**Kick-off: column palletizer for filled sacks**

Fertilizer plants still stack their sacks by hand at the end of the bagging line. We will build them a four-axis column palletizer, with its pick table and infeed belt. Plan for 300 a year.

**Work**
- Woven, dusty sacks of 25 to 50 kg, up to 180 mm thick as they arrive. The arm itself is rated for 100 kg on the gripper.
- 300 sacks an hour, on every layer of the stack.
- Two pallet places, one on either side of the incoming line. Pallets measure up to 1,200 x 1,200 mm with a deck 150 mm high; stacks reach 1,400 mm, pallet included.
- Each sack lands within 15 mm of its place.

**Site**
- Roof height allows 3,200 mm.
- The complete set weighs 2,000 kg at most. The robot must be movable by fork truck, with forks up to 120 x 50 mm.
- The bagging line hands over sacks about 400 mm above the floor.
- Supply: 380 V three-phase, about 7.4 kW installed, and air at 6 bar.
- Fertilizer dust, which draws water and corrodes. The machine works indoors, inside a safety fence.

**Interfaces and safety**
- Customers fit their own grippers too, so the wrist ends in an ISO 9409-1-100-6-M8 flange.
- If power or air fails, no axis may drop or drift and the sack must stay held.

**Making it**
We are a general machinery builder: cutting, forming, welding, machining, painting and assembly in house. Outside suppliers cover castings, plastics, gears, heat treatment, electronics and catalogue drives.

**Design reasoning**

## What a stack of sacks asks

With a pallet centred 1,375 mm from the column, sack centres lie up to 400 mm off the pallet's centre both ways. The farthest is at √(1,775² + 400²) = 1,820 mm. I give the wrist a radius of 750 to 2,000 mm and the slew ±150°, which covers both pallets.

The lift travels 1,550 mm. Its shut tines stand 88 mm above the floor at the bottom and 1,638 mm at the top, 238 mm over a finished stack.

The worst load is 100 kg at 2,000 mm. Gripper and trolley add an estimated 58 kg, and carriage and beam 187 kg.

## Main choices

| Question | Chosen | Rejected, and why |
|---|---|---|
| Holding a sack | Two combs of tines under it | Suction leaks through dusty woven cloth. Side clamps at friction 0.3 need 100 × 11.3 / 0.6 = 1.9 kN a side, which squeezes the sack out of shape |
| Pick table | Bare rollers at 110 mm pitch | A flat belt leaves no way under the sack |
| Reach | Trolley inside a fixed beam | A sliding beam would swing up to 1,250 mm of tail behind the column |
| Lift | Chains and counterweight | Without the weight, 345 kg × 11.3 m/s² = 3.9 kN, or 450 N·m at the sprockets; the gearbox gives 220 |
| Slew | Pinion round a fixed ring gear | A central reducer blocks the cables' way up |

## Combs that meet the rollers

Rollers of 50 mm leave gaps of 60 mm for tines 25 mm wide. A narrow belt at one edge drives the rollers and dips between them, so the troughs stay open. A driven drum on swinging arms flattens the sack first.

Each comb has seven tines of 8 mm stainless steel. A fourteenth of 100 kg at a tip gives 70 N × 200 mm / 267 mm³ = 52 MPa.

The hard case for the cylinders is a full-speed swing. The sack pushes one comb outward with 100 × 1.57² × 2.0 = 490 N, 0.2 m below the pivot. Half its weight acts 0.04 m inside the pivot. Together that is about 118 N·m, and the comb's own mass adds a little. A 63 mm bore at 6 bar gives 1,870 N × 0.071 m = 133 N·m. That margin is thin and needs testing with 100 kg. The control therefore holds the slew to 60°/s above 50 kg, at the price of slower swings: 100 × 1.05² × 2.0 = 220 N. A stop on the brake, 1,600 N·m on about 970 kg·m², adds 100 × 1.65 × 2.0 = 330 N across it, which makes 400 N and about 100 N·m in all.

## Balancing the lift

Ten steel slabs between two end plates, about 287 kg, run inside the 400 x 350 x 10 mm mast. They balance the empty beam and part of the load. With 100 kg on the tines, 58 kg remains to hold.

A ramp of 1.5 m/s² needs 632 × 1.5 + 58 × 9.81 = 1.52 kN, or 175 N·m on sprockets of 115 mm radius. With friction I estimate 190 N·m against the worm gearbox's 220. At 600 mm/s the 40:1 ratio asks 1,990 rpm of a 2,000 rpm motor.

Two 12B-1 chains share the beam. In an emergency stop one alone would carry about 4.9 kN of its 29 kN.

The carriage has four blocks on 35 mm rails, 243 mm apart in height. The overhang, about 4 kN·m, loads each with 8 kN.

## Turning, with cables through the middle

The slew motor drives a 20:1 planetary reducer and a 5:1 ring gear: 15 × 100 less losses, about 1,300 N·m. A 90° move in 1.8 s with ramps of 0.8 s needs 1.96 rad/s². That torque turns 660 kg·m² so; I estimate 620 with 50 kg.

Eleven cables and an air hose rise through the ring. A slack loop below takes the ±150° of twist, so no slip ring is needed.

## Reach and wrist

Two 80 x 100 x 5 mm tubes form the beam. At full reach 1,550 N × 1.71 m bends them with 29 MPa at the root, to which the beam's own weight adds, and they sag about 2.5 mm. Doublers lead the gussets' load into the tube walls; I estimate a local peak of 72 MPa there, still to be tested; the welds' fatigue life has to be worked out too.

A belt pulls the trolley with 650 N rated and 1,700 N peak. With 100 kg a full-speed swing would fling it outward with 158 × 1.57² × 2.0 = 780 N, above the rating. Held to 60°/s, that load pulls with 350 N; 50 kg at full speed pull with 108 × 1.57² × 2.0 = 530 N. The brake holds 940 N.

The wrist's strain wave gear gives 70 N·m. Turning about 10 kg·m² at 2.4 rad/s² takes 24.

## Steelwork for 300 a year

The frame is cut, folded and welded from plate and hollow section, which needs no patterns or press tools. Machining is kept to seats, registers, holes, shafts and a few small parts.

| Pieces | Material | Process, and what it asks |
|---|---|---|
| Seat ring, turntable, carriage plate | S235 | Laser-cut, welded; seats milled, so these plates carry clamping holes |
| Mast, beam tubes | S235 hollow section | Sawn, drilled; 1 mm play to the cover takes up scatter |
| Rail pads | S235 flat bar | Welded on; seat and edge of both milled in one setting |
| Counterweight slabs | S235 | Plasma-cut, drilled |
| Beam cover, junction box, duct wall | DC01 | Laser-cut, folded |
| Pinion | 42CrMo4 | Turned, broached, hobbed, hardened, bore ground; teeth and hardening come from outside suppliers |
| Head and comb shafts | C45 | Turned from bright bar, key seats milled |
| Trolley plate; bearing hangers | 6061-T6 | Laser-cut; milled |
| Gripper profiles | 6063-T6 | Sawn; steel sleeves take the screws' clamping force |
| Comb arms, bars, tines | Stainless 304 | Laser-cut, tines folded |

Motors, reducers, slewing ring, rails, chains, belts, cylinders, rollers, drum motors, bellows and cable chains are bought.

## Cables, assembly and service

A large cable chain hangs beside the mast and a small one feeds the trolley. The gripper's hose and cable lie in three slack turns round the wrist.

The base gets its ring, turntable and slew drive first. The mast follows, then the counterweight from above, then the finished lift head. The carriage goes on its blocks, and the beam is bolted to it over 1 mm shims that level it. Trolley, wrist, covers, conveyors and gripper follow.

For work on the head, two bars through the mast park the counterweight; their plugged holes are there, but the bars aren't in the model yet. Lidded holes in the beam cover reach the trolley's blocks for greasing, and two hatches open the base.

## Check against the brief

| Target | Verdict |
|---|---|
| 100 kg on the gripper | Met by the drives as calculated; ramps with 100 kg at full reach are slower, and swings above 50 kg are held to 60°/s. Frame, and the combs' thin holding margin, to be load-tested |
| 300 sacks an hour, every layer | Not shown yet, to be timed with 50 kg: 7.5 s at mid-stack; the bottom layer adds 0.9 s down and 1.7 s up. A pallet's rear corner lies at 112°, past the 95° where the slew slows down, and adds 1.4 s at most: 11.5 s or 313 an hour by calculation, which leaves 0.5 s for the slew to settle |
| Sacks 180 mm thick | Met: the drum rides over 198 mm |
| Two pallets, 1,400 mm stack | Met: ±150°, tines to 1,638 mm |
| Within 15 mm | To be tested. Tooth play of 0.6 mm at 250 mm radius is 4.8 mm at full reach before adjustment |
| Height 3,200 mm | Met: 2,836 mm, over the lift motor |
| 2,000 kg; fork truck | Mass met by estimate: 1,700 kg, which leaves 300 for the control cabinet. Fork width met: the pockets are 158 x 63 mm inside, of which a 12 mm bar and 10 mm bolt heads leave 136 mm for forks of 120 mm; pockets 20 mm narrower would leave 116. In a jolt of 2 g each pocket bears half of the robot's 1,420 kg twice over, 13.9 kN. With the fork against the outer wall, the front bolt is pulled with 13.9 × 104 / 33.5 = 43 kN; an M16 of class 8.8 yields at 100. The pocket's 6 mm walls have still to be worked out for that jolt |
| Hand-over at 400 mm | Met: belt 403, rollers 400 mm |
| 380 V, about 7.4 kW; 6 bar | Met: motors total 7.41 kW |
| ISO 9409-1 flange | Met: six M8 on a 100 mm circle, 63 mm pilot, 8 mm dowel |
| Nothing drops or drifts | Lift brake holds 3.5 kN against 0.57; all axes have brakes, and check valves lock the combs. Air leakage to be tested |
| Dust | Open: lower lift rails and junction box must be closed off, then corrosion is to be tested |

These limits and weak spots remain:
- The 100 kg is the arm's rating. The table passes no sack much thicker than 198 mm, against the 180 asked.
- The slew buffers take 170 J, enough for 30°/s. A full-speed overrun holds 1,200 J, which the brake must stop. A slow-down at 105° would leave it 46° and ask 1.5 kN·m of its 1.6, before any delay. The slow-down therefore lies at 95°: of the 56° left the full brake needs 43°, and 13° or 0.14 s remain for its delay. The data of stop circuit and brake must show that they act within it.
- The slew load far exceeds the rotor's inertia, so that axis must be tuned soft, and its settling time measured.
- With the lower buffers flat, opening tines pass 5 mm over the floor, so the control must keep the combs shut below the lift's range.
- Bellows cover the lift rails only above the beam; a cover for the rails below isn't in the model yet. The junction box is open below and needs a floor with cable seals. Until it has one, its board must come varnished, and its plugs, whose contacts stay bare, get contact grease at assembly.

design.py (build123d, millimetres) builds the pieces and their assembly, and ends with product, the parts list, where each made piece names the folder of its shop programs. Part 1 of 6:

FILE: design.py
"""Four-axis column palletizer for sacks, with its pick table and infeed belt."""

import math
from collections import namedtuple
from functools import cache
from itertools import chain

from build123d import *


# ---------------------------------------------------------------- axes
SLEW_RANGE, LIFT_RANGE, REACH_RANGE, WRIST_RANGE = (-150, 150), (-290, 1260), (-525, 725), (-180, 180)
SLEW_RATIO, LIFT_RATIO, REACH_RATIO, WRIST_RATIO, PRESS_RATIO = 20, 40, 15, 80, 20  # reducers
PAYLOAD = 100
LIFT_SPEED, LIFT_RAMP = 600, 0.4  # mm/s, reached in so many seconds: 1.5 m/s2
OVERTRAVEL = 10  # from the end of the lift's range to its buffers

# ---------------------------------------------------------------- base
FLANGE_D, FLANGE_BORE, FLANGE_T = 1000, 560, 20
ANCHOR_CIRCLE, ANCHOR_HOLE = 900, 22
RIBS, RIB_T, RIB_FOOT, RIB_TOP, RIB_H, RIB_TURN = 10, 10, 120, 8, 185, -2
DRUM_D, DRUM_T = 720, 10
SEAT_Z, SEAT_T, SEAT_BORE, SEAT_RECESS = 210, 25, 390, 3
SEAT_CLAMPS = [(x, y) for x in (-230, 230) for y in (-230, 230)]  # hold the plate on the mill, and drain it later
DRUM_H = SEAT_Z - SEAT_T - FLANGE_T
INLET_TURN, INLET_ARC, INLET_Z = 124, 30, (20, 130)  # window for the connectors
INLET_W, INLET_H, INLET_T = 200, 150, 6
INLET_R = math.sqrt((DRUM_D / 2 - DRUM_T) ** 2 - (INLET_W / 2) ** 2)
SOCKETS, AIR_INLET = [(-55, 75), (20, 75)], (72, 50)  # 18 of room between the locking levers
SOCKET_HOLES = [(u, v) for u in (-41.5, 41.5) for v in (-16, 16)]  # Han 10 B bulkhead housing
INLET_EARTH = (72, 110)
HATCHES, HATCH_ARC, HATCH_LAP, HATCH_T, HATCH_Z = (-72, 36), 22, 4, 2, (10, 140)  # service hatches in the back of the drum, from the inlet
HATCH_SCREWS = [(s * (HATCH_ARC + HATCH_LAP) / 2, z) for s in (-1, 1) for z in (35, 115)]
# the cables that pass the slew axis: diameter and place in their bundle
BUNDLE = {"slew power": (13, -6, 17), "slew encoder": (7, 6, 17), "lift power": (13, -16, -6), "lift encoder": (7, -5, -6), "reach power": (11, 6, -6), "reach encoder": (7, 16, -6),
          "wrist power": (7.5, 6, 6), "wrist encoder": (7, 14, 6), "wrist brake": (5, 19, 1), "air": (8, -8, 6), "signals": (8, -17, 6), "earth": (5, -1, 6)}
SADDLE_R, SADDLE_TURN, SADDLE_W, SADDLE_V, SADDLE_T, SADDLE_SCREWS = 285, INLET_TURN - 40, 45, (-13, 24), 3, (-34, 34)  # grips the bundle under the seat ring
SLACK_LOOP = [(240, -110, 90), (205, -200, 40), (150, -290, 35)]  # radius, angle from the inlet, height: 1.3 m of cable takes the slew's twist

# ---------------------------------------------------------------- slew (under the skirt
MODULE, RING_TEETH, PINION_TEETH, PINION_W, BACKLASH = 5, 100, 20, 42, 0.3
RING_H, RING_LAP, RING_SPIGOT, RING_TRACK, RING_BORE = 70, 10, 480, 398, 300
RING_SCREWS, OUTER_CIRCLE, INNER_CIRCLE = 16, 445, 345
RING_SINK, GREASE_POINTS = 17, 2  # the outer ring's screws go in from above; the nipples hang between the inner ring's screws
ACCESS_D, RING_ACCESS = 30, [(0, s * OUTER_CIRCLE / 2) for s in (-1, 1)]  # a key reaches each screw of the outer ring here, once the fork pockets are off
SPLINES, SPLINE_D, SPLINE_W, SPLINE_PLAY = 8, 42, 7, 0.07  # ISO 14, 8 x 36 x 42: 41 MPa on the flanks at 460 N m
RING_Z = SEAT_Z - SEAT_RECESS
TURNTABLE_D, TURNTABLE_T, TURNTABLE_RECESS, CABLE_BORE = 750, 25, 2, 110
TURNTABLE_Z = RING_Z + RING_H - TURNTABLE_RECESS
FOOT_Z, FOOT_T = TURNTABLE_Z + TURNTABLE_T, 15
SLEEVE_TURN, SLEEVE_SPREAD, SLEEVE_GRIP, SLEEVE_T = INLET_TURN + 90, 1.6, (-30, -17), 4
SLEEVE_CIRCLE, SLEEVE_SCREWS_TURN = 128, 80
DRIVE_X = -MODULE * (RING_TEETH + PINION_TEETH) / 2
DRIVE_W, DRIVE_SCREWS = 306, [(x, y) for x in (-15, 45) for y in (-135, 135)]
STOP_R, STOP_T, STOP_Z, STRIKER_T, STRIKER_Z, OVERRUN = 305, 20, 240, 20, 215, 1
BUFFER_D, BUFFER_L = 50, 50  # cellular polyurethane: 170 J at 12 kN and 37 of squeeze
STRIKER_TURN = SLEW_RANGE[1] + OVERRUN
# With 100 kg at full reach the turret holds 1,200 J at full speed. Beyond the fast zone it may run at 30 deg/s, 135 J, which a buffer takes; if it enters faster, the brake has 56 deg to stop it, and needs 43.
FAST_ZONE, CAM_TURN, CAM_T, CAM_BORE, CAM_TRACK_W = 95, 168.75, 10, 124, 24
CAM_TRACKS = [(78, SLEW_RANGE[1] + OVERRUN / 2), (102, FAST_ZONE), (126, 4)]  # limit, slow-down and home switch: radius, and how far to each side it sees the cam
CAM_Z, SENSOR_BAR_T, SENSOR_BAR_SCREWS = RING_Z + RING_H - CAM_T, 6, (255, 295)
SKIRT_T, SKIRT_Z, SKIRT_H, SKIRT_SEAM, SKIRT_GAP, SKIRT_PAIRS, SKIRT_ROWS = 2, 212, 86, 22.5, 0.2, 8, (262, 285)
TAB_W, TAB_H, TAB_T = 20, 25, 10
FOOT_BOLTS = [(x, s * y) for x, y in ((-235, 215), (-70, 292), (70, 292)) for s in (-1, 1)]
FOOT_DOWELS = [(240, -140), (240, 140)]
TURNTABLE_CLAMPS = [(x, y) for x in (-170, 170) for y in (-260, 260)]  # hold the plate on the mill
WEIGHT_BUFFERS, WEIGHT_BUFFER = [(75, -100), (75, 100)], 100  # as high as it is wide

# ---------------------------------------------------------------- mast
MAST_X, MAST_Y, MAST_WALL, MAST_R = 400, 350, 10, 26
MAST_Z, MAST_TOP = FOOT_Z + FOOT_T, 2585
FACE_X, SIDE_Y = MAST_X / 2, MAST_Y / 2
POCKET_L, POCKET_W, POCKET_H, POCKET_WALL, POCKET_Z, POCKET_BOLTS = 390, 170, 75, 6, 390, (-150, 150)
POCKET_DROP, POCKET_BAR = 8, (360, 50, 12)  # the bolts stand low, and a bar spreads their pull: 43 kN on the front one in a jolt of 2 g, with the fork against the outer wall
POCKET_PAD = (340, 60, 12)  # welded to the mast and tapped with its wall: 22 of thread, which yields at 130 kN
POCKET_Y = SIDE_Y + POCKET_PAD[2]
LUG_X, LUG_Z, LUG_T = 20, 1845, 12
RATING_W, RATING_H, RATING_AT = 260, 160, (-30, 2038)
TRUNK, TRUNK_Y, TRUNK_Z = 40, -130, 1635
TROUGH_W, TROUGH_D, TROUGH_X, TROUGH_TOP = 80, 30, -72, 1480  # inside the mast
OUTLET_D, OUTLET_AT, SLEW_OUTLET, MAST_EARTH = 54, (-115, 1580), (55, 360), (-92, 1543)  # cable holes and earth point
TOP_X, TOP_W, TOP_T = (-200, 280), 480, 15
TOP_Z = MAST_TOP + TOP_T
LEDGE_L, LEDGE_T, BRACE_T, BRACE_X = 350, 12, 10, 166
TOP_BOLTS = [(x, y) for x in (-130, 0, 130) for y in (-212, 212)]

# profile rails: width, height, hole pitch, screw, counterbore, its depth, length; block: width, length, height, holes across and along, thread
Guide = namedtuple("Guide", "w h pitch screw bore sink length block_w block_l block_h across along thread")
LIFT_GUIDE = Guide(34, 29, 80, 8, 14, 12, 2120, 100, 112, 48, 82, 62, 10)  # HGR35 with HGW35CC
REACH_GUIDE = Guide(23, 22, 60, 6, 11, 9, 1600, 48, 84, 40, 35, 35, 6)  # HGR25 with HGH25CA
RAIL_END, PAD_T, LIFT_PAD_W, REACH_PAD_W = 20, 10, 45, 35
PAD_LIP, PAD_SHOULDER = 3, 5  # the seat's land beside the rail; the height of the edge that the rail is pushed against
LIFT_RAIL_Y, LIFT_RAIL_Z, LIFT_BLOCKS_Z = 140, 345, (797, 1040)
RAIL_STOP_H = 15  # the lowest screw of each rail stands proud on a collar and keeps the blocks on; it lies below their overrun

# ---------------------------------------------------------------- lift head
# servo motors: frame, length, flange, encoder cap and its length, spigot, bolt circle, screw, shaft, its length, key, rotor and its length
Servo = namedtuple("Servo", "frame length flange cap cap_l spigot circle screw shaft shaft_l key rotor rotor_l")
SERVO_130 = Servo(130, 215, 12, 85, 60, 110, 145, 8, 22, 55, 6, 72, 120)
SERVO_80 = Servo(80, 110, 8, 62, 20, 70, 90, 6, 19, 35, 6, 42, 50)
SERVO_60 = Servo(60, 106, 7, 50, 22, 50, 70, 5, 14, 30, 5, 30, 52)
# planetary reducers: frame, length, spigot, its height, bolt circle, thread, collar, its height, shaft, its end, key (0: splined), end thread, motor
Planetary = namedtuple("Planetary", "frame length spigot spigot_h circle thread collar collar_h shaft end key end_thread motor")
SLEW_GEAR = Planetary(115, 175, 110, 42, 130, 8, 55, 46, 36, 87, 0, 12, SERVO_130)  # its long spigot holds the outer bearing, 4 from the pinion
REACH_GEAR = Planetary(90, 108, 80, 10, 100, 6, 30, 20, 22, 67, 6, 8, SERVO_80)
WORM_L, WORM_W, WORM_FOOT, WORM_H, WORM_OFFSET, WORM_HUB, WORM_FLANGE = 172, 112, 86, 205, 75, 120, 130  # size 75 worm gearbox
WORM_FEET = [(x, y) for x in (-60, 60) for y in (-45, 45)]
SOLE_L, SOLE_W, SOLE_T, SOLE_SCREWS = 236, 122, 10, [(x, y) for x in (-103, 103) for y in (-45, 45)]  # the gearbox's foot plate, screwed down from above
HEAD_H = SOLE_T + WORM_FOOT
HEAD_X, HEAD_Z, WORM_Y = 115, TOP_Z + HEAD_H, -128
HEAD_D, HEAD_COLLAR, HEAD_ENDS, HEAD_KEY = 35, 45, (-187, 135), 10
CHAIN_PITCH, SPROCKET_TEETH, SPROCKET_T, SPROCKET_L, CHAIN_Y = 19.05, 38, 11, 54, 30  # ISO 606 12B-1
SPROCKET_R = CHAIN_PITCH / 2 / math.sin(math.pi / SPROCKET_TEETH)
SPROCKET_Y = CHAIN_Y - SPROCKET_L / 2
CHAIN_RUNS, CHAIN_ROLLER, CHAIN_PIN, CHAIN_H, CHAIN_INSIDE, CHAIN_W, ANCHOR_EYE = (83, 21), 12, 5.7, 16, 15.8, 19.4, 27  # pitches that hang to the carriage and to the weight
ANCHOR_L, ANCHOR_T = 75, 15.6  # its eye is as wide as an inner link of the ISO 606 12B-1 chain
HEAD_KEYS = [(WORM_Y, 100), (-CHAIN_Y, 50), (CHAIN_Y, 50)]  # middle, length: about 50 MPa on their flanks at the rated torque
# pillow blocks: bore, centre height, length, bolt spacing, width, foot, hole, housing, inner ring
Pillow = namedtuple("Pillow", "bore height length bolts width foot hole housing ring")
UCP207, UCP204 = Pillow(35, 47.6, 167, 127, 48, 17, 17, 92, 43), Pillow(20, 33.3, 127, 95, 38, 14, 12, 64, 31)
PILLOW_Y, RISER_H = 105, HEAD_H - UCP207.height
HOOD_W, HOOD_T = 122, 2
HOOD_LINE = [(142, 0), (142, 100), (105, 185), (40, 225)]  # half the outline, from the head shaft and the top plate
HOOD_SCREWS = [(x, y) for x in (-154, 154) for y in (-40, 40)]

# ---------------------------------------------------------------- counterweight (inside the mast
SLABS, SLAB_X, SLAB_Y, SLAB_T, SLAB_CORNER, WEIGHT_END_T = 10, 280, 250, 50, 36, 20
WEIGHT_Z = FOOT_Z + WEIGHT_BUFFER + OVERTRAVEL + LIFT_RANGE[1]
WEIGHT_TOP = WEIGHT_Z + 2 * WEIGHT_END_T + SLABS * SLAB_T
TIE_RODS = [(-85, 0), (85, 0)]
PARK_Y, PARK_Z = (-60, 60), WEIGHT_Z - LIFT_RANGE[0] - 20  # two bars through the mast park the weight, with the beam down, for work on chains and gearbox
WHEEL_D, WHEEL_W, WHEEL_PIN, FORK_W = 80, 30, 12, 60
WHEEL_PIN_SEAT = WHEEL_PIN - 0.03
WHEEL_PLAY = 2  # takes up the scatter of the tube
WHEEL_BACK = (WHEEL_D - WHEEL_W) / 2 + WHEEL_PLAY - (MAST_R - MAST_WALL - WHEEL_W / 2)
WHEEL_AT = (FACE_X - MAST_R - WHEEL_BACK / math.sqrt(2), SIDE_Y - MAST_R - WHEEL_BACK / math.sqrt(2))

# ---------------------------------------------------------------- carriage and beam
CARRIAGE_X = FACE_X + PAD_T + LIFT_GUIDE.block_h
CARRIAGE_W, CARRIAGE_T, CARRIAGE_Z = 380, 16, (725, 1125)
CARRIAGE_FRONT, SHIM_T, ROOT_T = CARRIAGE_X + CARRIAGE_T, 1, 15  # the beam is bolted on over shims, which level it and take up the warp of its root plate
ROOT_X = CARRIAGE_FRONT + SHIM_T + ROOT_T
ROOT_SCREWS, ROOT_DOWELS = [(y, z) for y in (-127, 127) for z in (750, 797, 995, 1045)], [(-60, 900), (60, 900)]
LAND_DEPTH, LAND_Y, LAND_Z, LAND_R = 4, (LIFT_GUIDE.block_w / 2 - LIFT_RAIL_Y, 88), (14, 376), 10  # the seats of the blocks, milled after welding; the near blocks are pushed against its edge
CARRIAGE_CLAMPS = [(y, z) for y in (-50, 50) for z in (60, 265)]  # hold the plate on the mill
CARRIAGE_BACK, CARRIAGE_EARTH = CARRIAGE_X - LAND_DEPTH, (-65, 1030)
CHAIN_LUG_Z, CHAIN_LUG_T = 1030, 20
# Beam, weight, 100 kg and rotor hold 177 J at full speed; the two buffers at either end take 340 J. With the lower ones squeezed flat, the shut tines are 41 over the floor, and swinging ones 5.
STOP_BAR_T, LIFT_BUFFERS, TOP_BUFFERS = 12, [(236, -32), (236, 32)], [(230, -86), (230, 86)]
BOTTOM_STOP, BOTTOM_STOP_Z = (62, 120, 20), CARRIAGE_Z[0] - BUFFER_L + LIFT_RANGE[0] - OVERTRAVEL
BUFFER_LUG_W, BUFFER_LUG_T, TOP_STOP_Z = 56, 15, CARRIAGE_Z[1] + BUFFER_L + LIFT_RANGE[1] + OVERTRAVEL
# In the last 100 of either end the lift may run at 200 mm/s, 20 J. If it enters faster, the stop circuit trips: 30 of delay and 45 on the brake, with 100 kg going down.
SLOW_ZONE, LIMIT_AT, FLAG_END = 100, 5, 45  # from the end of the range: where the slow-down flags begin before it, the limit flags past it, and where both end
LIFT_SWITCHES, LIFT_SWITCH_Z, FLAG_W, FLAG_T = (-62, 62), 1085, 16, 15  # limit and slow-down; they run 17 clear of the mast, over four times their range
FLAG_WAY = [LIFT_SWITCHES[1] + s * (FLAG_W / 2 + 5) for s in (-1, 1)]  # what the carriage leaves free for the flags
BELLOWS_X, BELLOWS_W, PLEATS, PLEAT_DEPTH, CUFF_H = (204, CARRIAGE_FRONT + 3), 390, 38, 16, 15
BELLOWS_SCREWS, BELLOWS_LIP_Z, BELLOWS_TOP_X, CUFF_RIVETS = (-130, 130), 1108, 265, (225, 250)
BEAM_W, BEAM_Z, BEAM_TOP, BEAM_TIP, BEAM_CHAMFER, COVER_T = 390, 853, 1120, 2268, 50, 2
COVER_X = CARRIAGE_FRONT + 4
TUBE_W, TUBE_H, TUBE_WALL, TUBE_Z, TIP_T = 80, 100, 5, 855, 10
COVER_PLAY = 1  # beside each tube, for paint and the scatter of the weldment
TUBE_Y, TUBE_TOP, TUBE_END = BEAM_W / 2 - COVER_T - COVER_PLAY - TUBE_W / 2, TUBE_Z + TUBE_H, BEAM_TIP - COVER_T - TIP_T
GAP_Y = TUBE_Y - TUBE_W / 2
KNEE_L, KNEE_T, SHOULDER_L, SHOULDER_H = 290, 10, 125, 100
DOUBLER_W, DOUBLER_T, DOUBLER_TAIL = 70, 10, 90  # welded along the tubes' corners, they lead the gussets' load into the webs: 72 MPa at most with 100 kg at full reach
COVER_SCREW, TIP_SCREWS, TIP_SCREW_Z = (400, 935), (-130, 0, 130), 868
GREASE_X, GREASE_Z, GREASE_D, LID_DROP = (762, 860), 982, 24, 28
CROSS_W, CROSS_WALL, CROSS_X, CROSS_Z = 50, 8, (585, 2165), 905  # their buffers meet the wrist hanger 10 past the range
REACH_RAIL_X = 580
TROLLEY_Z = TUBE_TOP + PAD_T + REACH_GUIDE.block_h

# ---------------------------------------------------------------- reach drive and wrist (inside the beam
BELT_TEETH, BELT_PITCH, BELT_W, BELT_BACK, BELT_Y, BELT_Z = 40, 8, 40, 2.2, 92, 1040  # HTD 8M
PULLEY_R = BELT_TEETH * BELT_PITCH / 2 / math.pi
PULLEY_OD, PULLEY_W, PULLEY_X, BELT_L = 100.5, 48, 460, 471 * BELT_PITCH
IDLER_X = PULLEY_X + (BELT_L - BELT_TEETH * BELT_PITCH) / 2
BRACKET_Y, BRACKET_T, TENSION_Y, TENSION_X = 48, 12, 38, 2222
WRIST_X = 1275
TROLLEY_L, TROLLEY_W, TROLLEY_T, TROLLEY_BLOCKS = 240, 360, 12, (-75, 75)
NOTCH_X, NOTCH_Y = 76, (44, 122)  # the plate clears idler and brackets until a buffer is squeezed flat
HANGER_X, HANGER_Y, HANGER_WALL, HANGER_FLANGE_T = 160, 80, 6, 12
HANGER_WINDOW, HANGER_WINDOW_R = ((-62, -2), (32, 132)), 12  # in both broad walls: finger and thumb reach the motor's two plugs
HANGER_BOLTS = [(x, y) for x in (-98, 98) for y in (-28, 28)]
HANGER_DOWELS = [(-98, 0), (98, 0)]
CLAMP_L, CLAMP_W, CLAMP_T, CLAMP_TEETH, GROOVE_W, GROOVE_DEPTH = 140, 68, 8, 8, 5.2, 3.4  # eight teeth of each end of the belt
CLAMP_SCREWS = [(x, y) for x in (-48, 0, 48) for y in (-27, 27)]
CLAMP_Z = BELT_Z - PULLEY_OD / 2
GUARD_D, GUARD_WALL, GUARD_H, DISC_T, DISC_Z = 220, 4, 50, 15, 821
WAVE_FLANGE, WAVE_FLANGE_T, WAVE_SPIGOT, WAVE_CIRCLE, WAVE_SCREWS, WAVE_OUT, WAVE_BACK, WAVE_HUB_CIRCLE = 138, 12, 100, 125, 8, 46, 39, 44  # size 32 gearhead
TOOL_D, TOOL_T, TOOL_CIRCLE, TOOL_PILOT, TOOL_RECESS, TOOL_DOWEL = 125, 20, 100, 63, 10, 8  # ISO 9409-1-100-6-M8
TOOL_Z = DISC_Z - WAVE_OUT - TOOL_T
HOSE_HOLE, HOSE_HOLE_D = (-42, 73), 24
COIL_R, COIL_TURNS, COIL_Z = 82, 3, (810, 768)  # half a turn of the wrist either way winds it to radius 70 or 98
REACH_SWITCHES = [(WRIST_X + end + s * 96, -62) for end, s in zip(REACH_RANGE, (-1, 1))]  # the wrist disc passes under them, 4 past the range and 6 before the buffers
CLIPS_X, CLIP_Y, CLIP_H = (700, 1150, 1600, 2050), -129, 4

# ---------------------------------------------------------------- cable chains
# pitch, height, width, cheek, pin, bend radius, links, from pin line to mounting face, half spacing of the screws
Carrier = namedtuple("Carrier", "pitch height width cheek pin radius links foot screws")
LIFT_CARRIER = Carrier(67, 50, 96, 5, 16, 143, 20, 28, 29)
REACH_CARRIER = Carrier(47, 34, 52, 3, 10, 52.5, 18, 21, 13)
CARRIER_X, CARRIER_Y, CARRIER_FIXED_Z, CARRIER_MOVING_Z = -120, -238, 1461, 1032
CARRIER_ENDS, INNER_END = (73, 72), 45  # lengths of the end links
END_SCREW = 14  # from an end link's tip
INNER_Y, INNER_FIXED_X, INNER_MOVING_X, TRAY_T, TRAY_X = -78, 1330, WRIST_X - 40, 3, (CROSS_X[0] + CROSS_W / 2, CROSS_X[1] - CROSS_W / 2)
INNER_Z = TUBE_Z + TRAY_T + REACH_CARRIER.foot
BOX_X, BOX_Z, BOX_DEPTH, BOX_CHAMFER, BOX_T = (-151, -80), (1495, 1700), 120, 50, 3
BOX_SCREWS_X, BOX_SCREWS_Z, BOX_GLAND = (-168, -57), (1516, 1592, 1668), [(-205, 1575), (-242, 1575)]
BOX_GLAND_SIZES = (16, 20)  # for the lift motor's encoder and power cables
BOARD_W, BOARD_H, BOARD_T, BOARD_AT, BOARD_LIFT = 58, 72, 1.6, (-115, 1654), 6
BOARD_HOLES = [(u, v) for u in (-24, 24) for v in (-31, 31)]
BOARD_PLUGS = {"J1": (0, -26), "J2": (-19.5, -15), "J3": (-6.5, -15), "J4": (6.5, -15), "J5": (19.5, -15), "J6": (0, 26)}  # cabinet, four switches, gripper
GUIDE_Z, GUIDE_H, GUIDE_LIP = 1105, 200, 54
DUCT_X, DUCT_Y, DUCT_Z, DUCT_T, DUCT_WALL = (CARRIER_X + 2 * LIFT_CARRIER.radius + LIFT_CARRIER.foot, 287, 352), (-290, -196), (1058, 1117), 4, 3

# ---------------------------------------------------------------- gripper, from the wrist axis
HAND_X, HAND_Y, HAND_T, HAND_RECESS = 250, 220, 12, 2
HAND_Z = TOOL_Z + HAND_RECESS - HAND_T
PROFILE, PROFILE_X, PROFILE_L, PROFILE_SCREWS, PROFILE_WASHER_T = 40, 105, 500, (-90, 90), 2
PROFILE_SLEEVE = (8.4, 13)  # steel, pressed into the profile at each screw: it takes the 17 kN of preload at 220 MPa, and the slots' lips only the working load
PIVOT_Y, PIVOT_Z = 190, 638
HANGER_T, HANGER_W, HANGER_SCREWS, HANGER_DROP = 25, 70, (-22, 22), HAND_Z - PROFILE - PIVOT_Z
BEARING_D, BEARING_BORE, BEARING_W = 47, 20, 14  # 6204
BEARING_SEAT, BEARING_JOURNAL = BEARING_D - 0.02, BEARING_BORE + 0.01  # N7, k6
BEARING_X = PROFILE_X - HANGER_T / 2
JOURNAL, JOURNAL_KEY, ARM_X, ARM_T, ARM_W, LEVER_T = 18, 6, 185, 20, 22, 12
LEVER_X = ARM_X - ARM_T / 2 - LEVER_T / 2
HUB_D, HUB_L, ARM_KEY_L = 32, 35, 50  # a hub welded to each arm takes a long key: 60 MPa on its flank at half of 119 N m
LEVER_L, LEVER_LEAN, LEVER_PIN, CLEVIS_W, STROKE = 80, 30, 12, 25, 80
TINES, TINE_PITCH, TINE_W, TINE_T, TINE_Y, TINE_TIP, TINE_Z = 7, 110, 25, 8, 250, 50, (378, 548)
BAR_L, BARS_Z = 700, (440, 535)
BORE, BARREL_W = 63, 75  # shuts a comb with 133 N m; 100 kg in a full-speed swing would open it with 119, so the control holds the slew to 60 deg/s above 50 kg
POST_D, POST_SPIGOT, POST_JOURNAL, EYE_W = 30, 20, 16, 16
POST_FOOT, POST_FOOT_T, POST_SCREWS = (-22, 57), 12, (0, 44)  # along the profile: the cylinder's 1.7 kN at 44 pull a screw with 1.3 kN, and friction holds 5 kN
POST_Z = HAND_Z - PROFILE / 2
CLEVIS_AT = (-PIVOT_Y - LEVER_L * math.sin(math.radians(LEVER_LEAN)), PIVOT_Z + LEVER_L * math.cos(math.radians(LEVER_LEAN)))
CYLINDER_L = math.dist((PIVOT_Y, POST_Z), CLEVIS_AT)
CYLINDER_TILT = math.degrees(math.atan2(POST_Z - CLEVIS_AT[1], PIVOT_Y - CLEVIS_AT[0]))
VALVE_Y, VALVE_SCREWS = -86, (-20, 20)

# ---------------------------------------------------------------- pick table and infeed
TABLE_Y, TABLE_W, SIDE_T, TABLE_X, TABLE_Z, NOTCH_Z = -80, 600, 6, (930, 2595), 75, 330
HALF, OUTER = TABLE_W / 2, TABLE_W / 2 + SIDE_T
ROLLERS, ROLLER_D, ROLLER_X, UPPER_Z, LOWER_Z, FINGER_W = 14, 50, 1100, 375, 297, 50
UPPER = [(ROLLER_X + k * TINE_PITCH, UPPER_Z) for k in range(ROLLERS)]
LOWER = [(x + TINE_PITCH / 2, LOWER_Z) for x, _ in UPPER[:-1]]
RETURN = (UPPER[-1][0], 235)
SNUBS = [(1275, 207), (2255, 207)]  # the belt wraps the lagged drum by 145 deg
IDLERS = [RETURN, *LOWER, *SNUBS]
TIE_Z, TIE_D = 207, 25
TIES = [(ROLLER_X - TINE_PITCH / 2, LOWER_Z), *[(x, TIE_Z) for x, _ in UPPER[4:8]]]
SPARE_SLOTS = [(UPPER[k][0], TIE_Z) for k in (3, 8)]  # the outer slots of the lower strips stand open
STRIPS = [(LOWER[0][0], LOWER_Z), (LOWER[3][0], LOWER_Z), (LOWER[6][0], LOWER_Z), (UPPER[4][0], TIE_Z), (UPPER[7][0], TIE_Z)]
STRIP_L, STRIP_H, STRIP_SLOT = 275, 50, (18, 9, 4.5)
BELT_DRUM_D, TABLE_DRUMS, TAKE_UP, TAKE_UP_OUT, TAKE_UP_T = 110, [(1185, 195), (2345, 195)], 155, 20, 6
TAKE_UP_H, TAKE_UP_WING, TAKE_UP_L, TAKE_UP_TAIL = 76, 50, 220, 40
DRUM_AXLE, DRUM_FLATS = 25, 20  # the flats lie in the side plates' slots, which take the motor's torque
TABLE_BELT_W, TABLE_BELT_T, TABLE_BELT_Y, IDLER_L = 40, 2, 265, 50  # a narrow belt on the near side turns the bare rollers
IDLER_FLANGE_D, IDLER_FLANGE_T = 60, 3  # the flanges of all idlers lead the belt, with 2 of play a side
INFEED_BELT_W, CARRY_T = 480, 3
LEGS_X, LEG_W, LEG_D, LEG_TOP, LEG_PLATE_T, SHOE_T = (1185, 2330), 50, 30, 150, 6, 5
LEG_SCREWS = [(u, v) for u in (-38, 38) for v in (-58, -22)]
SHOE_HOLE = (0, LEG_D / 2 + 16)
TABLE_PLATE, TABLE_SOCKET, TABLE_EARTH, INFEED_EARTH = (165, 100, 1357, 130), (150, 130), (75, 130), (-120, 275)
CASE_W, CASE_H, CASE_D, CASE_WALL, CASE_LID_T, CASE_AT = 230, 90, 56, 4, 4, (125, 130)  # terminal box behind the connector
CASE_WINDOW, CASE_SCREWS, CASE_LID_SCREWS, CASE_GLANDS, CASE_GLAND_PITCH = (146, 46), (176, 44), (CASE_W - 14, CASE_H - 14), 6, 34
END_LAP, BUMPERS = 85, [(-275, 76), (-275, 210)]
MARK_PLATE, MAST_MARK, TABLE_MARK = (90, 50), (-104, 1921), (1492, 149)
SHELF_X, SHELF_L, SHELF_W, SHELF_Z, SHELF_RIBS = LOWER[10][0], 500, 75, 335, (-240, -145, 145, 240)
GANTRY, GANTRY_X, GANTRY_TOP = 70, 2307, 745
GANTRY_Y = OUTER + SHELF_W - GANTRY / 2
JIB, JIB_L, JIB_Z, HANG_X = 50, 172, 715, 2125
SWING_PAD_T = 15
SWING_PAD_X = GANTRY_X - GANTRY / 2 - SWING_PAD_T
SWING_X, SWING_Z = SWING_PAD_X - UCP204.height, 625
PRESS_D, PRESS_WALL, PRESS_L, PRESS_X, PRESS_Z, PRESS_SHAFT = 160, 4, 420, 2005, 560, 20
PRESS_ARM_Y, PRESS_ARM_T, PRESS_ARM_W, PRESS_BAR = 247, 10, 85, (50, 20)
PRESS_SWING = 30  # the drum rides up over a sack 198 thick, and flattens it by its own weight; 50 kg of urea lie 190 thick between the fences
HEIGHT_ROD_L, HEIGHT_PAD, JIB_SLOT = 215, (15.6, 45, 15), (76, 18)  # the rod rises with the swing through a slot in the jib, and its nut lands on rubber
PRESS_ARM_L, PRESS_TILT = math.dist((SWING_X, SWING_Z), (PRESS_X, PRESS_Z)), math.degrees(math.atan2(SWING_Z - PRESS_Z, SWING_X - PRESS_X))
PRESS_BAR_Z, PRESS_ENDS, FLANGE_BOLTS, GEARMOTOR_BOLTS = 605, (-292, 330), (-45, 45), [(u, v) for u in (-26, 26) for v in (-26, 26)]
FENCE_L, FENCE_H, FENCE_T, FENCE_Y, FENCE_Z, FENCE_POSTS, FENCE_POST_Y = 690, 52, 3, 230, 416, (-185, 185), 345
EYES, EYE_OFFSET, EYE_Z, EYE_T = [(TIES[0][0], -1), (LOWER[5][0], 1)], 50, 452, 3  # the screw that holds each, and the side it leans to
INFEED_X, INFEED_L, INFEED_Z, INFEED_DRUMS = 3360, 1500, (260, 409), (-695, 695)
INFEED_DRUM_Z, INFEED_LEGS, INFEED_LEG_TOP, INFEED_LIP = UPPER_Z + (ROLLER_D - BELT_DRUM_D) / 2, (-235, 430), 335, 60
INFEED_LEG_HOLES = [s * u for u in INFEED_LEGS for s in (-1, 1)]  # left and right side are one piece
BED_L, BED_SCREWS, BED_SCREW_Z = 1250, (-400, 0, 400), 380
CHUTE_L, CHUTE_H, CHUTE_Y, CHUTE_SHIFT, CHUTE_SCREWS, CHUTE_SCREW_Y = 1470, 100, 250, 45, (-680, -605, 0, 605, 680), 275

# ---------------------------------------------------------------- standard parts
PITCH = {3: 0.5, 4: 0.7, 5: 0.8, 6: 1, 8: 1.25, 10: 1.5, 12: 1.75, 16: 2, 20: 2.5}
CLEAR = {3: 3.4, 4: 4.5, 5: 5.5, 6: 6.6, 8: 9, 10: 11, 12: 13.5, 16: 17.5}
CAP_HEAD = {3: (5.5, 2.5), 4: (7, 3), 5: (8.5, 4), 6: (10, 5), 8: (13, 6), 10: (16, 8), 12: (18, 10), 16: (24, 14)}  # across, key
BUTTON_HEAD = {5: (9.5, 2.75, 3), 6: (10.5, 3.3, 4), 8: (14, 4.4, 5)}  # across, high, key
HEXAGON = {5: (8, 3.5, 4.7), 6: (10, 4, 5.2), 8: (13, 5.3, 6.8), 10: (16, 6.4, 8.4), 12: (18, 7.5, 10.8), 16: (24, 10, 14.8), 20: (30, 12.5, 18)}  # flats, head, nut
WASHER = {5: (5.3, 10, 1), 8: (8.4, 16, 1.6), 10: (10.5, 20, 2), 12: (13, 24, 2.5), 16: (17, 30, 3), 20: (21, 37, 3)}
KEY = {5: (5, 3), 6: (6, 3.5), 10: (8, 5)}  # DIN 6885: height, depth in the shaft
CLINCH = {5: (6.4, 8.7, 2), 6: (8.7, 11, 4)}  # shank, body, its height
SWITCH_L, SWITCH_GAP, GLAND_H, LEAD_IN = 90, 2, 25, 0.5

X, Y, Z = (1, 0, 0), (0, 1, 0), (0, 0, 1)
BACK, NEAR, DOWN = (-1, 0, 0), (0, -1, 0), (0, 0, -1)
CUT = Mode.SUBTRACT


# ================================================================ places and features
def way(point, direction):
    """A place whose z points along the direction."""
    return Location(Plane(origin=point, z_dir=direction))


def side(x, y, z):
    """Upright, facing the viewer: x along the beam, y up."""
    return Pos(x, y, z) * Rot(90, 0, 0)


def front(x, y, z):
    """Upright, facing the beam's tip: x across the beam, y up."""
    return Pos(x, y, z) * Location(Plane.YZ)


def upright(x, y, z):
    """On the mast's guide face: x up, z toward the beam's tip."""
    return Location(Plane(origin=(x, y, z), x_dir=Z, z_dir=X))


def turn(angle):
    return Rot(0, 0, angle)


FLIP, ALONG_Y = Rot(180, 0, 0), Rot(-90, 0, 0)


def polar(d, count, start=0):
    return [(d / 2 * math.cos(a), d / 2 * math.sin(a)) for a in (math.radians(start + 360 * k / count) for k in range(count))]


def grid(across, along):
    return [(u * across / 2, v * along / 2) for u in (-1, 1) for v in (-1, 1)]


def rail_holes(guide):
    return [RAIL_END + k * guide.pitch for k in range(guide.length // guide.pitch + 1)]


def block(xs, ys, zs, mode=Mode.ADD):
    with Locations((min(xs), min(ys), min(zs))):
        Box(abs(xs[1] - xs[0]), abs(ys[1] - ys[0]), abs(zs[1] - zs[0]), align=Align.MIN, mode=mode)


def barrel(d, start, end, places=((0, 0),), mode=Mode.ADD):
    """Cylinders along the z of each place."""
    with Locations(*places):
        with Locations((0, 0, (start + end) / 2)):
            Cylinder(d / 2, abs(end - start), mode=mode)


def holes(d, places):
    with Locations(*places):
        Hole(d / 2)


def tapped(d, depth, places):
    """Blind tapped holes that go in against the z of each place; the tap drill runs three pitches deeper."""
    barrel(d, -depth, 0, places, CUT)
    barrel(round(d - PITCH[d] + 0.01, 1), -depth - 3 * PITCH[d], 0, places, CUT)


def lead_in(d, place):
    """The chamfer at the mouth of a register or bearing seat; the place's z points out of it."""
    with Locations(place * Pos(0, 0, -LEAD_IN / 2)):
        Cone(d / 2, d / 2 + LEAD_IN, LEAD_IN, mode=CUT)


def turned(outline):
    """A body of revolution about z from (radius, height) corners."""
    revolve(Face(Wire.make_polygon([(r, 0, z) for r, z in outline])), Axis.Z)


def outline(corners):
    """A face in XY from (x, y) or (x, y, radius) corners."""
    edges, ends = [], []
    for a, b, c in zip(corners[-1:] + corners[:-1], corners, corners[1:] + corners[:1]):
        p, u, v = Vector(*b[:2]), (Vector(*a[:2]) - Vector(*b[:2])).normalized(), (Vector(*c[:2]) - Vector(*b[:2])).normalized()
        if len(b) == 2:
            ends.append((p, p))
            continue
        half = math.radians(u.get_angle(v)) / 2
        ends.append((p + u * (b[2] / math.tan(half)), p + v * (b[2] / math.tan(half))))
        edges.append(Edge.make_three_point_arc(ends[-1][0], p + (u + v).normalized() * (b[2] / math.sin(half) - b[2]), ends[-1][1]))
    edges += [Edge.make_line(a[1], b[0]) for a, b in zip(ends, ends[1:] + ends[:1]) if (a[1] - b[0]).length > 1e-6]
    face = Face(Wire(edges))
    return face if face.normal_at().Z > 0 else -face


def folded(line, t, r):
    """Section of a bent sheet: the line is one face of it, and the metal lies on its left; r is the inside radius."""
    points = [Vector(*p) for p in line]
    lefts = [Vector(0, 0, 1).cross(b - a).normalized() for a, b in zip(points, points[1:])]
    near, far = [line[0]], [tuple(points[0] + lefts[0] * t)[:2]]
    for p, a, b in zip(points[1:], lefts, lefts[1:]):
        outside = a.cross(b).Z > 0
        near.append((p.X, p.Y, r + t * outside))
        far.append((*tuple(p + (a + b) * (t / (1 + a.dot(b))))[:2], r + t * (not outside)))
    return outline(near + [line[-1], tuple(points[-1] + lefts[-1] * t)[:2]] + far[::-1])


def keyway(bore, key, start, end, r=0):
    """A bore with its DIN 6885 keyway toward +x."""
    barrel(bore, start, end, mode=CUT)
    extrude(Pos(0, 0, start) * outline(oblong((0, keyway_top(bore, key)), (-key / 2, key / 2), r)), end - start, dir=Z, mode=CUT)


def keyway_top(bore, key):
    return bore / 2 + KEY[key][0] - KEY[key][1] + 0.3


def key_seat(shaft, key, middle, length, mode=CUT):
    """The round-ended seat of a key on the +x side of a shaft along z, or the key itself."""
    floor = shaft / 2 - KEY[key][1]
    seat = outline([(u * key / 2, middle + v * length / 2, key / 2) for u, v in ((-1, -1), (1, -1), (1, 1), (-1, 1))])
    extrude(Plane.YZ.offset(floor) * seat, KEY[key][0], dir=X, mode=mode)


def spline_outline(across, wide=SPLINE_W):
    """Straight-sided splines with broken corners; between them the outline lies inside the shaft."""
    r, w = across / 2, wide / 2
    one = [(r - 5, -w), (r - 0.5, -w), (r, 0.5 - w), (r, w - 0.5), (r - 0.5, w), (r - 5, w)]
    return [tuple((turn(360 * k / SPLINES) * Pos(*p)).position)[:2] for k in range(SPLINES) for p in one]


def teeth_outline(teeth):
    """Hobbed involute teeth, 20 degrees, with one tooth on +x; the hob's rounded tip leaves the root fillets."""
    pitch, alpha, nose = MODULE * teeth / 2, math.radians(20), 0.2 * MODULE
    base, tip, sunk, step = pitch * math.cos(alpha), pitch + MODULE, 1.25 * MODULE - nose, 360 / teeth
    thick, involute = (math.pi * MODULE / 2 - BACKLASH) / 2, lambda a: math.tan(a) - a
    spun = lambda x, y, angle: Vector(x, y).rotate(Axis.Z, math.degrees(angle))
    flank = lambda r: spun(r, 0, thick / pitch + involute(alpha) - involute(math.acos(base / r)))

    def fillet_at(y):
        rolled, out = (thick + sunk * math.tan(alpha) + nose / math.cos(alpha) - y) / pitch, 1 + nose / math.hypot(sunk, y)
        return spun(pitch - sunk * out, y * out, rolled)

    root = [fillet_at(-sunk / math.tan(alpha) * (k / 6) ** 1.5) for k in range(7)]
    face = [root[-1], *[flank(root[-1].length + (tip - root[-1].length) * (k / 6) ** 1.5) for k in range(1, 7)]]
    mirrored = lambda points: [Vector(p.X, -p.Y) for p in points]
    tooth = [*[Edge.make_spline(points) for points in (root, face, mirrored(root), mirrored(face))], Edge.make_three_point_arc(face[-1], (tip, 0), mirrored(face)[-1]),
             Edge.make_three_point_arc(root[0], spun(root[0].length, 0, math.radians(step / 2)), mirrored(root)[0].rotate(Axis.Z, step))]
    return Face(Wire([edge.rotate(Axis.Z, k * step) for k in range(teeth) for edge in tooth]))


def belt_outline(wheels, t):
    """A closed belt in XY, anticlockwise over wheels (x, y, radius); a negative radius is a wheel that runs on its outside."""
    def run(off):
        tangents = []
        for (x0, y0, r0), (x1, y1, r1) in zip(wheels, wheels[1:] + wheels[:1]):
            r0, r1 = (r + (off if r > 0 else off - t) for r in (r0, r1))
            a = math.atan2(y1 - y0, x1 - x0) - math.acos((r0 - r1) / math.hypot(x1 - x0, y1 - y0))
            out = Vector(math.cos(a), math.sin(a))
            tangents.append((Vector(x0, y0) + out * r0, Vector(x1, y1) + out * r1))
        edges = []
        for (a, b), (c, _) in zip(tangents, tangents[1:] + tangents[:1]):
            edges += [Edge.make_line(a, b), Edge.make_tangent_arc(b, b - a, c)]
        return Wire(edges)
    return Face(run(t), [run(0)])


@cache
def carrier_pins(carrier, lead):
    """Pins of a cable chain whose moving end stands `lead` ahead of the fixed one: (along, across, heading of the next link)."""
    def on_track(s, straight):
        a = min(max((s - straight) / carrier.radius, 0), math.pi)
        return min(s, straight) + carrier.radius * math.sin(a) - max(s - straight - math.pi * carrier.radius, 0), carrier.radius * (1 - math.cos(a))

    def bisect(short, low, high):
        for _ in range(36):
            low, high = ((low + high) / 2, high) if short((low + high) / 2) else (low, (low + high) / 2)
        return low

    def walk(straight):
        pins, s = [(0, 0)], 0
        for _ in range(carrier.links):
            s = bisect(lambda v: math.dist(on_track(v, straight), pins[-1]) < carrier.pitch, s, s + 1.2 * carrier.pitch)
            pins.append(on_track(s, straight))
        return pins

    pins = walk(bisect(lambda v: walk(v)[-1][0] < lead, 0, carrier.links * carrier.pitch))
    headings = [abs(math.degrees(math.atan2(b[1] - a[1], b[0] - a[0]))) for a, b in zip(pins, pins[1:])] + [180]
    return [(*p, h) for p, h in zip(pins, headings)]


# ================================================================ fasteners
@cache
def cap_screw(d, length):
    with BuildPart() as screw:
        turned([(0, -length), (d / 2 - 0.6, -length), (d / 2, 0.6 - length), (d / 2, 0), (CAP_HEAD[d][0] / 2, 0), (CAP_HEAD[d][0] / 2, 0.9 * d), (0.45 * CAP_HEAD[d][0], d), (0, d)])
        with BuildSketch(Plane.XY.offset(d)):
            RegularPolygon(CAP_HEAD[d][1] / 2, 6, major_radius=False)
        extrude(amount=-0.55 * d, mode=CUT)
    return screw.part


@cache
def button_screw(d, length):
    across, high, key = BUTTON_HEAD[d]
    with BuildPart() as screw:
        with BuildSketch(Plane.XZ):
            with BuildLine():
                Polyline((0.22 * across + 0.7, high), (0, high), (0, -length), (d / 2 - 0.6, -length), (d / 2, 0.6 - length), (d / 2, 0), (across / 2, 0), (across / 2, 0.15 * high))
                RadiusArc((across / 2, 0.15 * high), (0.22 * across + 0.7, high), -0.6 * across)
            make_face()
        revolve(axis=Axis.Z)
        with BuildSketch(Plane.XY.offset(high)):
            RegularPolygon(key / 2, 6, major_radius=False)
        extrude(amount=-0.6 * high, mode=CUT)
    return screw.part


@cache
def sunk_screw(d, length):
    with BuildPart() as screw:
        turned([(0, -length), (0.4 * d, -length), (d / 2, 0.1 * d - length), (d / 2, -0.62 * d), (1.12 * d, 0), (0, 0)])
        with BuildSketch():
            RegularPolygon(0.3 * d, 6, major_radius=False)
        extrude(amount=-0.44 * d, mode=CUT)
    return screw.part


@cache
def bolt(d, length):
    with BuildPart() as screw:
        with BuildSketch():
            RegularPolygon(HEXAGON[d][0] / 2, 6, major_radius=False)
        extrude(amount=HEXAGON[d][1])
        turned([(0, -length), (d / 2 - 0.6, -length), (d / 2, 0.6 - length), (d / 2, 0), (0, 0)])
    return screw.part


@cache
def nut(d, high=None):
    with BuildPart() as part:
        with BuildSketch():
            RegularPolygon(HEXAGON[d][0] / 2, 6, major_radius=False)
            Circle(d / 2, mode=CUT)
        extrude(amount=high or HEXAGON[d][2])
    return part.part


def lock_nut(d):  # ISO 7040
    flats, _, high = HEXAGON[d]
    with BuildPart() as part:
        add(nut(d))
        turned([(d / 2, high), (flats / 2 - 0.5, high), (flats / 2 - 0.5, high + 0.2 * d), (0.4 * flats, high + 0.3 * d), (d / 2, high + 0.3 * d)])
    return part.part


@cache
def clinch_nut(d):
    shank, body, high = CLINCH[d]
    with BuildPart() as part:
        turned([(d / 2, -0.9), (shank / 2, -0.9), (shank / 2, 0), (body / 2, 0), (body / 2, high), (d / 2, high)])
    return part.part


def earth_screw():  # with its serrated washer and ring lug
    with BuildPart() as part:
        turned([(0, -6), (2.4, -6), (3, -5.4), (3, 0), (6, 0), (6, 2), (5, 2), (5, 6), (0, 6)])
        with BuildSketch(Plane.XY.offset(6)):
            RegularPolygon(2, 6, major_radius=False)
        extrude(amount=-3, mode=CUT)
    return part.part


@cache
def grommet(hole, long):
    """Rubber, 0.6 larger than its hole; its flange lies on z = 0."""
    r = hole / 2
    with BuildPart() as part:
        turned([(r - 2.5, -long), (r - 0.5, -long), (r + 0.3, 1.5 - long), (r + 0.3, 0), (r + 3, 0), (r + 3, 2), (r - 1.5, 2), (r - 2.5, 1)])
    return part.part


@cache
def ring(bore, outside, high):
    with BuildPart() as part:
        with BuildSketch():
            Circle(outside / 2)
            Circle(bore / 2, mode=CUT)
        extrude(amount=high)
    return part.part


@cache
def stud(d, length):
    with BuildPart() as part:
        turned([(0, -length), (d / 2 - 0.6, -length), (d / 2, 0.6 - length), (d / 2, 0), (0, 0)])
    return part.part


@cache
def dowel(d, length):
    with BuildPart() as part:
        turned([(0, 0), (0.4 * d, 0), (d / 2, 0.1 * d), (d / 2, length - 0.1 * d), (0.4 * d, length), (0, length)])
    return part.part


@cache
def parallel_key(key, length):
    """Stands on z = 0, long along x."""
    with BuildPart() as part:
        with BuildSketch():
            SlotOverall(length, key)
        extrude(amount=KEY[key][0])
    return part.part


def box_tube(w, h, wall, length, r=None):
    """Hollow section along z from 0; a feature for the piece being built."""
    r = r or 2 * wall
    corners = lambda a, b, radius: outline([(u * a / 2, v * b / 2, radius) for u, v in ((-1, -1), (1, -1), (1, 1), (-1, 1))])
    extrude(Face(corners(w, h, r).outer_wire(), [corners(w - 2 * wall, h - 2 * wall, r - wall).outer_wire()]), length, dir=Z)


def plate(corners, t):
    extrude(outline(corners), t, dir=Z)


def oblong(xs, ys, r=0):
    return [(x, y, r) if r else (x, y) for x, y in ((xs[0], ys[0]), (xs[1], ys[0]), (xs[1], ys[1]), (xs[0], ys[1]))]


def centred(w, h, r=0):
    return oblong((-w / 2, w / 2), (-h / 2, h / 2), r)


def window(corners, places=(Location(),), depth=60):
    """Cuts an opening along the z of each place."""
    for place in places:
        extrude(place * outline(corners), depth, both=True, mode=CUT)


# ================================================================ base
def make_floor_flange():
    with BuildPart() as flange:
        barrel(FLANGE_D, 0, FLANGE_T)
        holes(FLANGE_BORE, [(0, 0)])
        holes(ANCHOR_HOLE, polar(ANCHOR_CIRCLE, RIBS, 180 / RIBS))
    return flange.part


def on_drum(angle, z, out=0):
    return turn(angle) * way((DRUM_D / 2 + out, 0, z), X)


DRUM_WINDOWS = [(0, INLET_ARC), *[(a, HATCH_ARC) for a in HATCHES]]


def make_base_drum():
    with BuildPart() as drum:
        turned(oblong((DRUM_D / 2 - DRUM_T, DRUM_D / 2), (0, DRUM_H)))
        for middle, arc in DRUM_WINDOWS:  # for the connectors and the hatches
            with BuildSketch(Plane.XZ.rotated((0, 0, middle - arc / 2))):
                Polygon(*oblong((DRUM_D / 4, DRUM_D), INLET_Z), align=None)
            revolve(axis=Axis.Z, revolution_arc=arc, mode=CUT)
        barrel(6, -DRUM_T - 2, 2, [on_drum(middle + a, z) for middle in HATCHES for a, z in HATCH_SCREWS], CUT)
    return drum.part

def make_hatch_cover():
    with BuildPart() as cover:
        with BuildSketch(Plane.XZ.rotated((0, 0, -HATCH_ARC / 2 - HATCH_LAP))):
            Polygon(*oblong((DRUM_D / 2, DRUM_D / 2 + HATCH_T), (0, HATCH_Z[1] - HATCH_Z[0])), align=None)
        revolve(axis=Axis.Z, revolution_arc=HATCH_ARC + 2 * HATCH_LAP)
        barrel(7, -5, 5, [on_drum(a, z - HATCH_Z[0]) for a, z in HATCH_SCREWS], CUT)
    return cover.part


def make_seat_ring():
    with BuildPart() as seat:
        barrel(DRUM_D, 0, SEAT_T)
        holes(SEAT_BORE, [(0, 0)])
        barrel(RING_SPIGOT + 0.2, SEAT_T - SEAT_RECESS, SEAT_T, mode=CUT)
        lead_in(RING_SPIGOT + 0.2, Pos(0, 0, SEAT_T))
        holes(16, polar(OUTER_CIRCLE, RING_SCREWS))
        holes(6, [turn(CAM_TURN) * Pos(r, 0) for r in SENSOR_BAR_SCREWS])
        holes(CLEAR[8], SEAT_CLAMPS)
        holes(6, [turn(SADDLE_TURN) * Pos(SADDLE_R + u, 0) for u in SADDLE_SCREWS])
    return seat.part


def make_sensor_bar():
    """Reaches from under the seat ring into the slewing ring's bore."""
    with BuildPart() as bar:
        plate(oblong((CAM_TRACKS[0][0] - 14, SENSOR_BAR_SCREWS[1] + 12), (-16, 16), 4), SENSOR_BAR_T)
        holes(12, [(r, 0) for r, _ in CAM_TRACKS])
        holes(CLEAR[6], [(r, 0) for r in SENSOR_BAR_SCREWS])
    return bar.part


def make_cable_saddle():
    """The bundle runs along z; the feet lie toward +y."""
    w, (low, high) = SADDLE_W / 2, SADDLE_V
    with BuildPart() as saddle:
        extrude(folded([(w + 20, high), (w, high), (w, low), (-w, low), (-w, high), (-w - 20, high)], SADDLE_T, 2), 10, both=True)
        holes(CLEAR[6], [way((u, 0, 0), Y) for u in SADDLE_SCREWS])
    return saddle.part


def make_base_rib():
    with BuildPart() as rib:
        plate([(0, 0), (RIB_FOOT, 0), (RIB_FOOT, 6), (RIB_TOP, RIB_H), (0, RIB_H)], RIB_T)
    return rib.part


def make_connector_plate():
    with BuildPart() as part:
        plate(oblong((-INLET_W / 2, INLET_W / 2), (0, INLET_H)), INLET_T)
        window(centred(34, 66, 4), [Pos(*p) for p in SOCKETS])
        holes(4, [(x + v, y + u) for x, y in SOCKETS for u, v in SOCKET_HOLES])
        holes(16, [AIR_INLET])
        holes(6, [INLET_EARTH])
    return part.part


@cache
def make_connector():
    with BuildPart() as socket:
        plate(centred(93, 43, 4), 4)
        extrude(outline(centred(73, 38, 4)), 28, dir=Z)
        block((-30, 30), (-28.5, 28.5), (12, 20))  # locking levers
        block((-33, 33), (-16, 16), (20, 28), CUT)
        block((-30, 30), (-14, 14), (-14, 0))
        holes(CLEAR[4], SOCKET_HOLES)
    return socket.part


def make_air_coupling():
    with BuildPart() as coupling:
        with BuildSketch():
            RegularPolygon(11, 6, major_radius=False)
        extrude(amount=8)
        barrel(16, -12, 0)
        barrel(14, 8, 30)
        holes(8, [(0, 0)])
    return coupling.part


def make_slew_stop():
    with BuildPart() as stop:
        plate([(-35, 0), (35, 0), (35, 58, 8), (-35, 58, 8)], STOP_T)
        holes(8, [(0, STOP_Z - SEAT_Z)])
    return stop.part


@cache
def make_buffer(d, high, thread=8):
    with BuildPart() as buffer:
        turned([(0, -thread - 1), (thread / 2, -thread - 1), (thread / 2, 0), (d / 2, 0), (d / 2, high - 3), (d / 2 - 3, high), (0, high)])
    return buffer.part


@cache
def make_switch():
    """Inductive switch M12 x 1; its face is at z = 0."""
    with BuildPart() as switch:
        barrel(12, 0, SWITCH_L)
        barrel(9, SWITCH_L, SWITCH_L + 8)
    return switch.part


# ================================================================ slew
def make_slewing_ring_outer():
    high, track = RING_H - RING_LAP, RING_TRACK / 2 + 1
    with BuildPart() as outer:
        extrude(Pos(0, 0, RING_LAP) * teeth_outline(RING_TEETH), high - RING_LAP, dir=Z)
        barrel(RING_SPIGOT, 0, RING_LAP)
        with BuildSketch(Plane.XZ):
            Polygon(*oblong((0, track), (0, high)), align=None)
            with Locations((track - 0.5, RING_H / 2)):
                Circle(10.05)
        revolve(axis=Axis.Z, mode=CUT)
        holes(CLEAR[16], polar(OUTER_CIRCLE, RING_SCREWS))
        barrel(26, high - RING_SINK, high, polar(OUTER_CIRCLE, RING_SCREWS), CUT)
    return outer.part


GREASE_HOLES = polar(INNER_CIRCLE, GREASE_POINTS, 180 / RING_SCREWS)


def make_slewing_ring_inner():
    with BuildPart() as inner:
        with BuildSketch(Plane.XZ):
            Polygon(*oblong((RING_BORE / 2, RING_TRACK / 2), (RING_LAP, RING_H)), align=None)
            with Locations((RING_TRACK / 2 + 0.5, RING_H / 2)):
                Circle(10)
        revolve(axis=Axis.Z)
        holes(CLEAR[16], polar(INNER_CIRCLE, RING_SCREWS))
        barrel(8, RING_LAP, RING_LAP + 9, GREASE_HOLES, CUT)
        barrel(4, RING_LAP, RING_H / 2 + 3, GREASE_HOLES, CUT)
        barrel(3, 0, RING_TRACK / 2, [way((x, y, RING_H / 2), (x, y, 0)) for x, y in GREASE_HOLES], CUT)  # on to the raceway
    return inner.part


def make_grease_nipple():  # DIN 71412 A
    with BuildPart() as nipple:
        with BuildSketch():
            RegularPolygon(4.5, 6, major_radius=False)
        extrude(amount=3)
        turned([(0, -5.5), (4, -5.5), (4, 0), (2.5, 0), (2.5, 6), (3.25, 7.5), (2, 10), (0, 10)])
        holes(2, [(0, 0)])
    return nipple.part


CAM_SCREWS = [turn(a) * Pos(CAM_TRACKS[0][0], 0) for a in (-60, 60)]


def make_slew_cam():
    """Its switches stay on while they see metal, so that a broken lead stops the axis."""
    with BuildPart() as cam:
        for r, arc in CAM_TRACKS:
            with BuildSketch(Plane.XZ.rotated((0, 0, -arc))):
                Polygon(*oblong((CAM_BORE / 2, r + CAM_TRACK_W / 2), (0, CAM_T)), align=None)
            revolve(axis=Axis.Z, revolution_arc=2 * arc)
        with Locations(*[place * FLIP for place in CAM_SCREWS]):
            CounterSinkHole(CLEAR[6] / 2, 6.72, counter_sink_angle=90)
    return cam.part


def make_access_plug():  # 0.6 larger than its hole
    r = ACCESS_D / 2
    with BuildPart() as bung:
        turned([(r - 3, -8), (r - 0.5, -8), (r + 0.3, -6.5), (r + 0.3, 0), (r + 3, 0), (r + 2, 2), (0, 2), (0, 0), (r - 3, 0)])
    return bung.part


SLEEVE_SCREWS = polar(SLEEVE_CIRCLE, 3, SLEEVE_SCREWS_TURN)


def make_turntable():
    with BuildPart() as table:
        barrel(TURNTABLE_D, 0, TURNTABLE_T)
        holes(CABLE_BORE, [(0, 0)])
        barrel(RING_TRACK + 0.2, 0, TURNTABLE_RECESS, mode=CUT)
        lead_in(RING_TRACK + 0.2, FLIP)
        window(centred(118, 118, 12), [Pos(DRIVE_X, 0)])
        holes(16, polar(INNER_CIRCLE, RING_SCREWS) + FOOT_BOLTS)
        holes(12, [(DRIVE_X + x, y) for x, y in DRIVE_SCREWS])
        holes(20, FOOT_DOWELS)
        holes(12, WEIGHT_BUFFERS)
        holes(5, SLEEVE_SCREWS)
        holes(6, [turn(CAM_TURN) * place for place in CAM_SCREWS])
        holes(ACCESS_D, RING_ACCESS)
        holes(CLEAR[8], TURNTABLE_CLAMPS)
        tapped(5, 10, [turn(360 * k / SKIRT_PAIRS) * way((TURNTABLE_D / 2, 0, SKIRT_ROWS[1] - TURNTABLE_Z), X) for k in range(SKIRT_PAIRS)])
    return table.part


def make_cable_sleeve():  # its split insert grips each cable, so that they twist only in the slack loop below
    r, rim = CABLE_BORE / 2 - 0.3, SLEEVE_CIRCLE / 2 + 7
    with BuildPart() as sleeve:
        revolve(Plane.XZ * outline([(r - 5, -85, 2), (r, -85), (r, 0), (rim, 0), (rim, SLEEVE_T), (r - 5, SLEEVE_T, 4)]), Axis.Z)
        barrel(2 * r - 5, *SLEEVE_GRIP)
        for d, u, v in BUNDLE.values():
            holes(d, [turn(SLEEVE_TURN) * Pos(SLEEVE_SPREAD * u, SLEEVE_SPREAD * v)])
        holes(CLEAR[5], SLEEVE_SCREWS)
    return sleeve.part


def make_skirt_tab():
    with BuildPart() as tab:
        plate(oblong((-TAB_W / 2, TAB_W / 2), (-TAB_H, 0)), TAB_T)
        holes(5, [(0, SKIRT_ROWS[0] - TURNTABLE_Z)])
    return tab.part


def make_striker():
    with BuildPart() as striker:
        plate([(-35, 0), (-35, STRIKER_Z - TURNTABLE_Z, 8), (35, STRIKER_Z - TURNTABLE_Z, 8), (35, 0)], STRIKER_T)
    return striker.part


SKIRT_HOLES = [(360 * (k + 0.5) / SKIRT_PAIRS, z - SKIRT_Z) for k in range(SKIRT_PAIRS // 2) for z in SKIRT_ROWS]


def make_skirt_half():
    r = TURNTABLE_D / 2
    with BuildPart() as skirt:
        with BuildSketch(Plane.XZ.rotated((0, 0, SKIRT_GAP))):
            Polygon(*oblong((r, r + SKIRT_T), (0, SKIRT_H)), align=None)
        revolve(axis=Axis.Z, revolution_arc=180 - 2 * SKIRT_GAP)
        barrel(6, -5, 5, [turn(a) * way((r, 0, z), X) for a, z in SKIRT_HOLES], CUT)
    return skirt.part


def make_drive_plate():
    with BuildPart() as part:
        plate([(-70, -55), (-35, -DRIVE_W / 2, 8), (68, -DRIVE_W / 2, 8), (68, DRIVE_W / 2, 8), (-35, DRIVE_W / 2, 8), (-70, 55)], FOOT_T)
        holes(SLEW_GEAR.spigot + 0.06, [(0, 0)])
        lead_in(SLEW_GEAR.spigot + 0.06, Pos(0, 0, FOOT_T))
        holes(CLEAR[8], polar(SLEW_GEAR.circle, 4, 45))
        window(centred(19.5, 13.5, 6.75), [Pos(*p) for p in DRIVE_SCREWS])  # slots set the backlash
    return part.part


def make_pinion():
    with BuildPart() as pinion:
        extrude(teeth_outline(PINION_TEETH), PINION_W, dir=Z)
        holes(SLEW_GEAR.shaft, [(0, 0)])
        window(spline_outline(SPLINE_D))
    return pinion.part
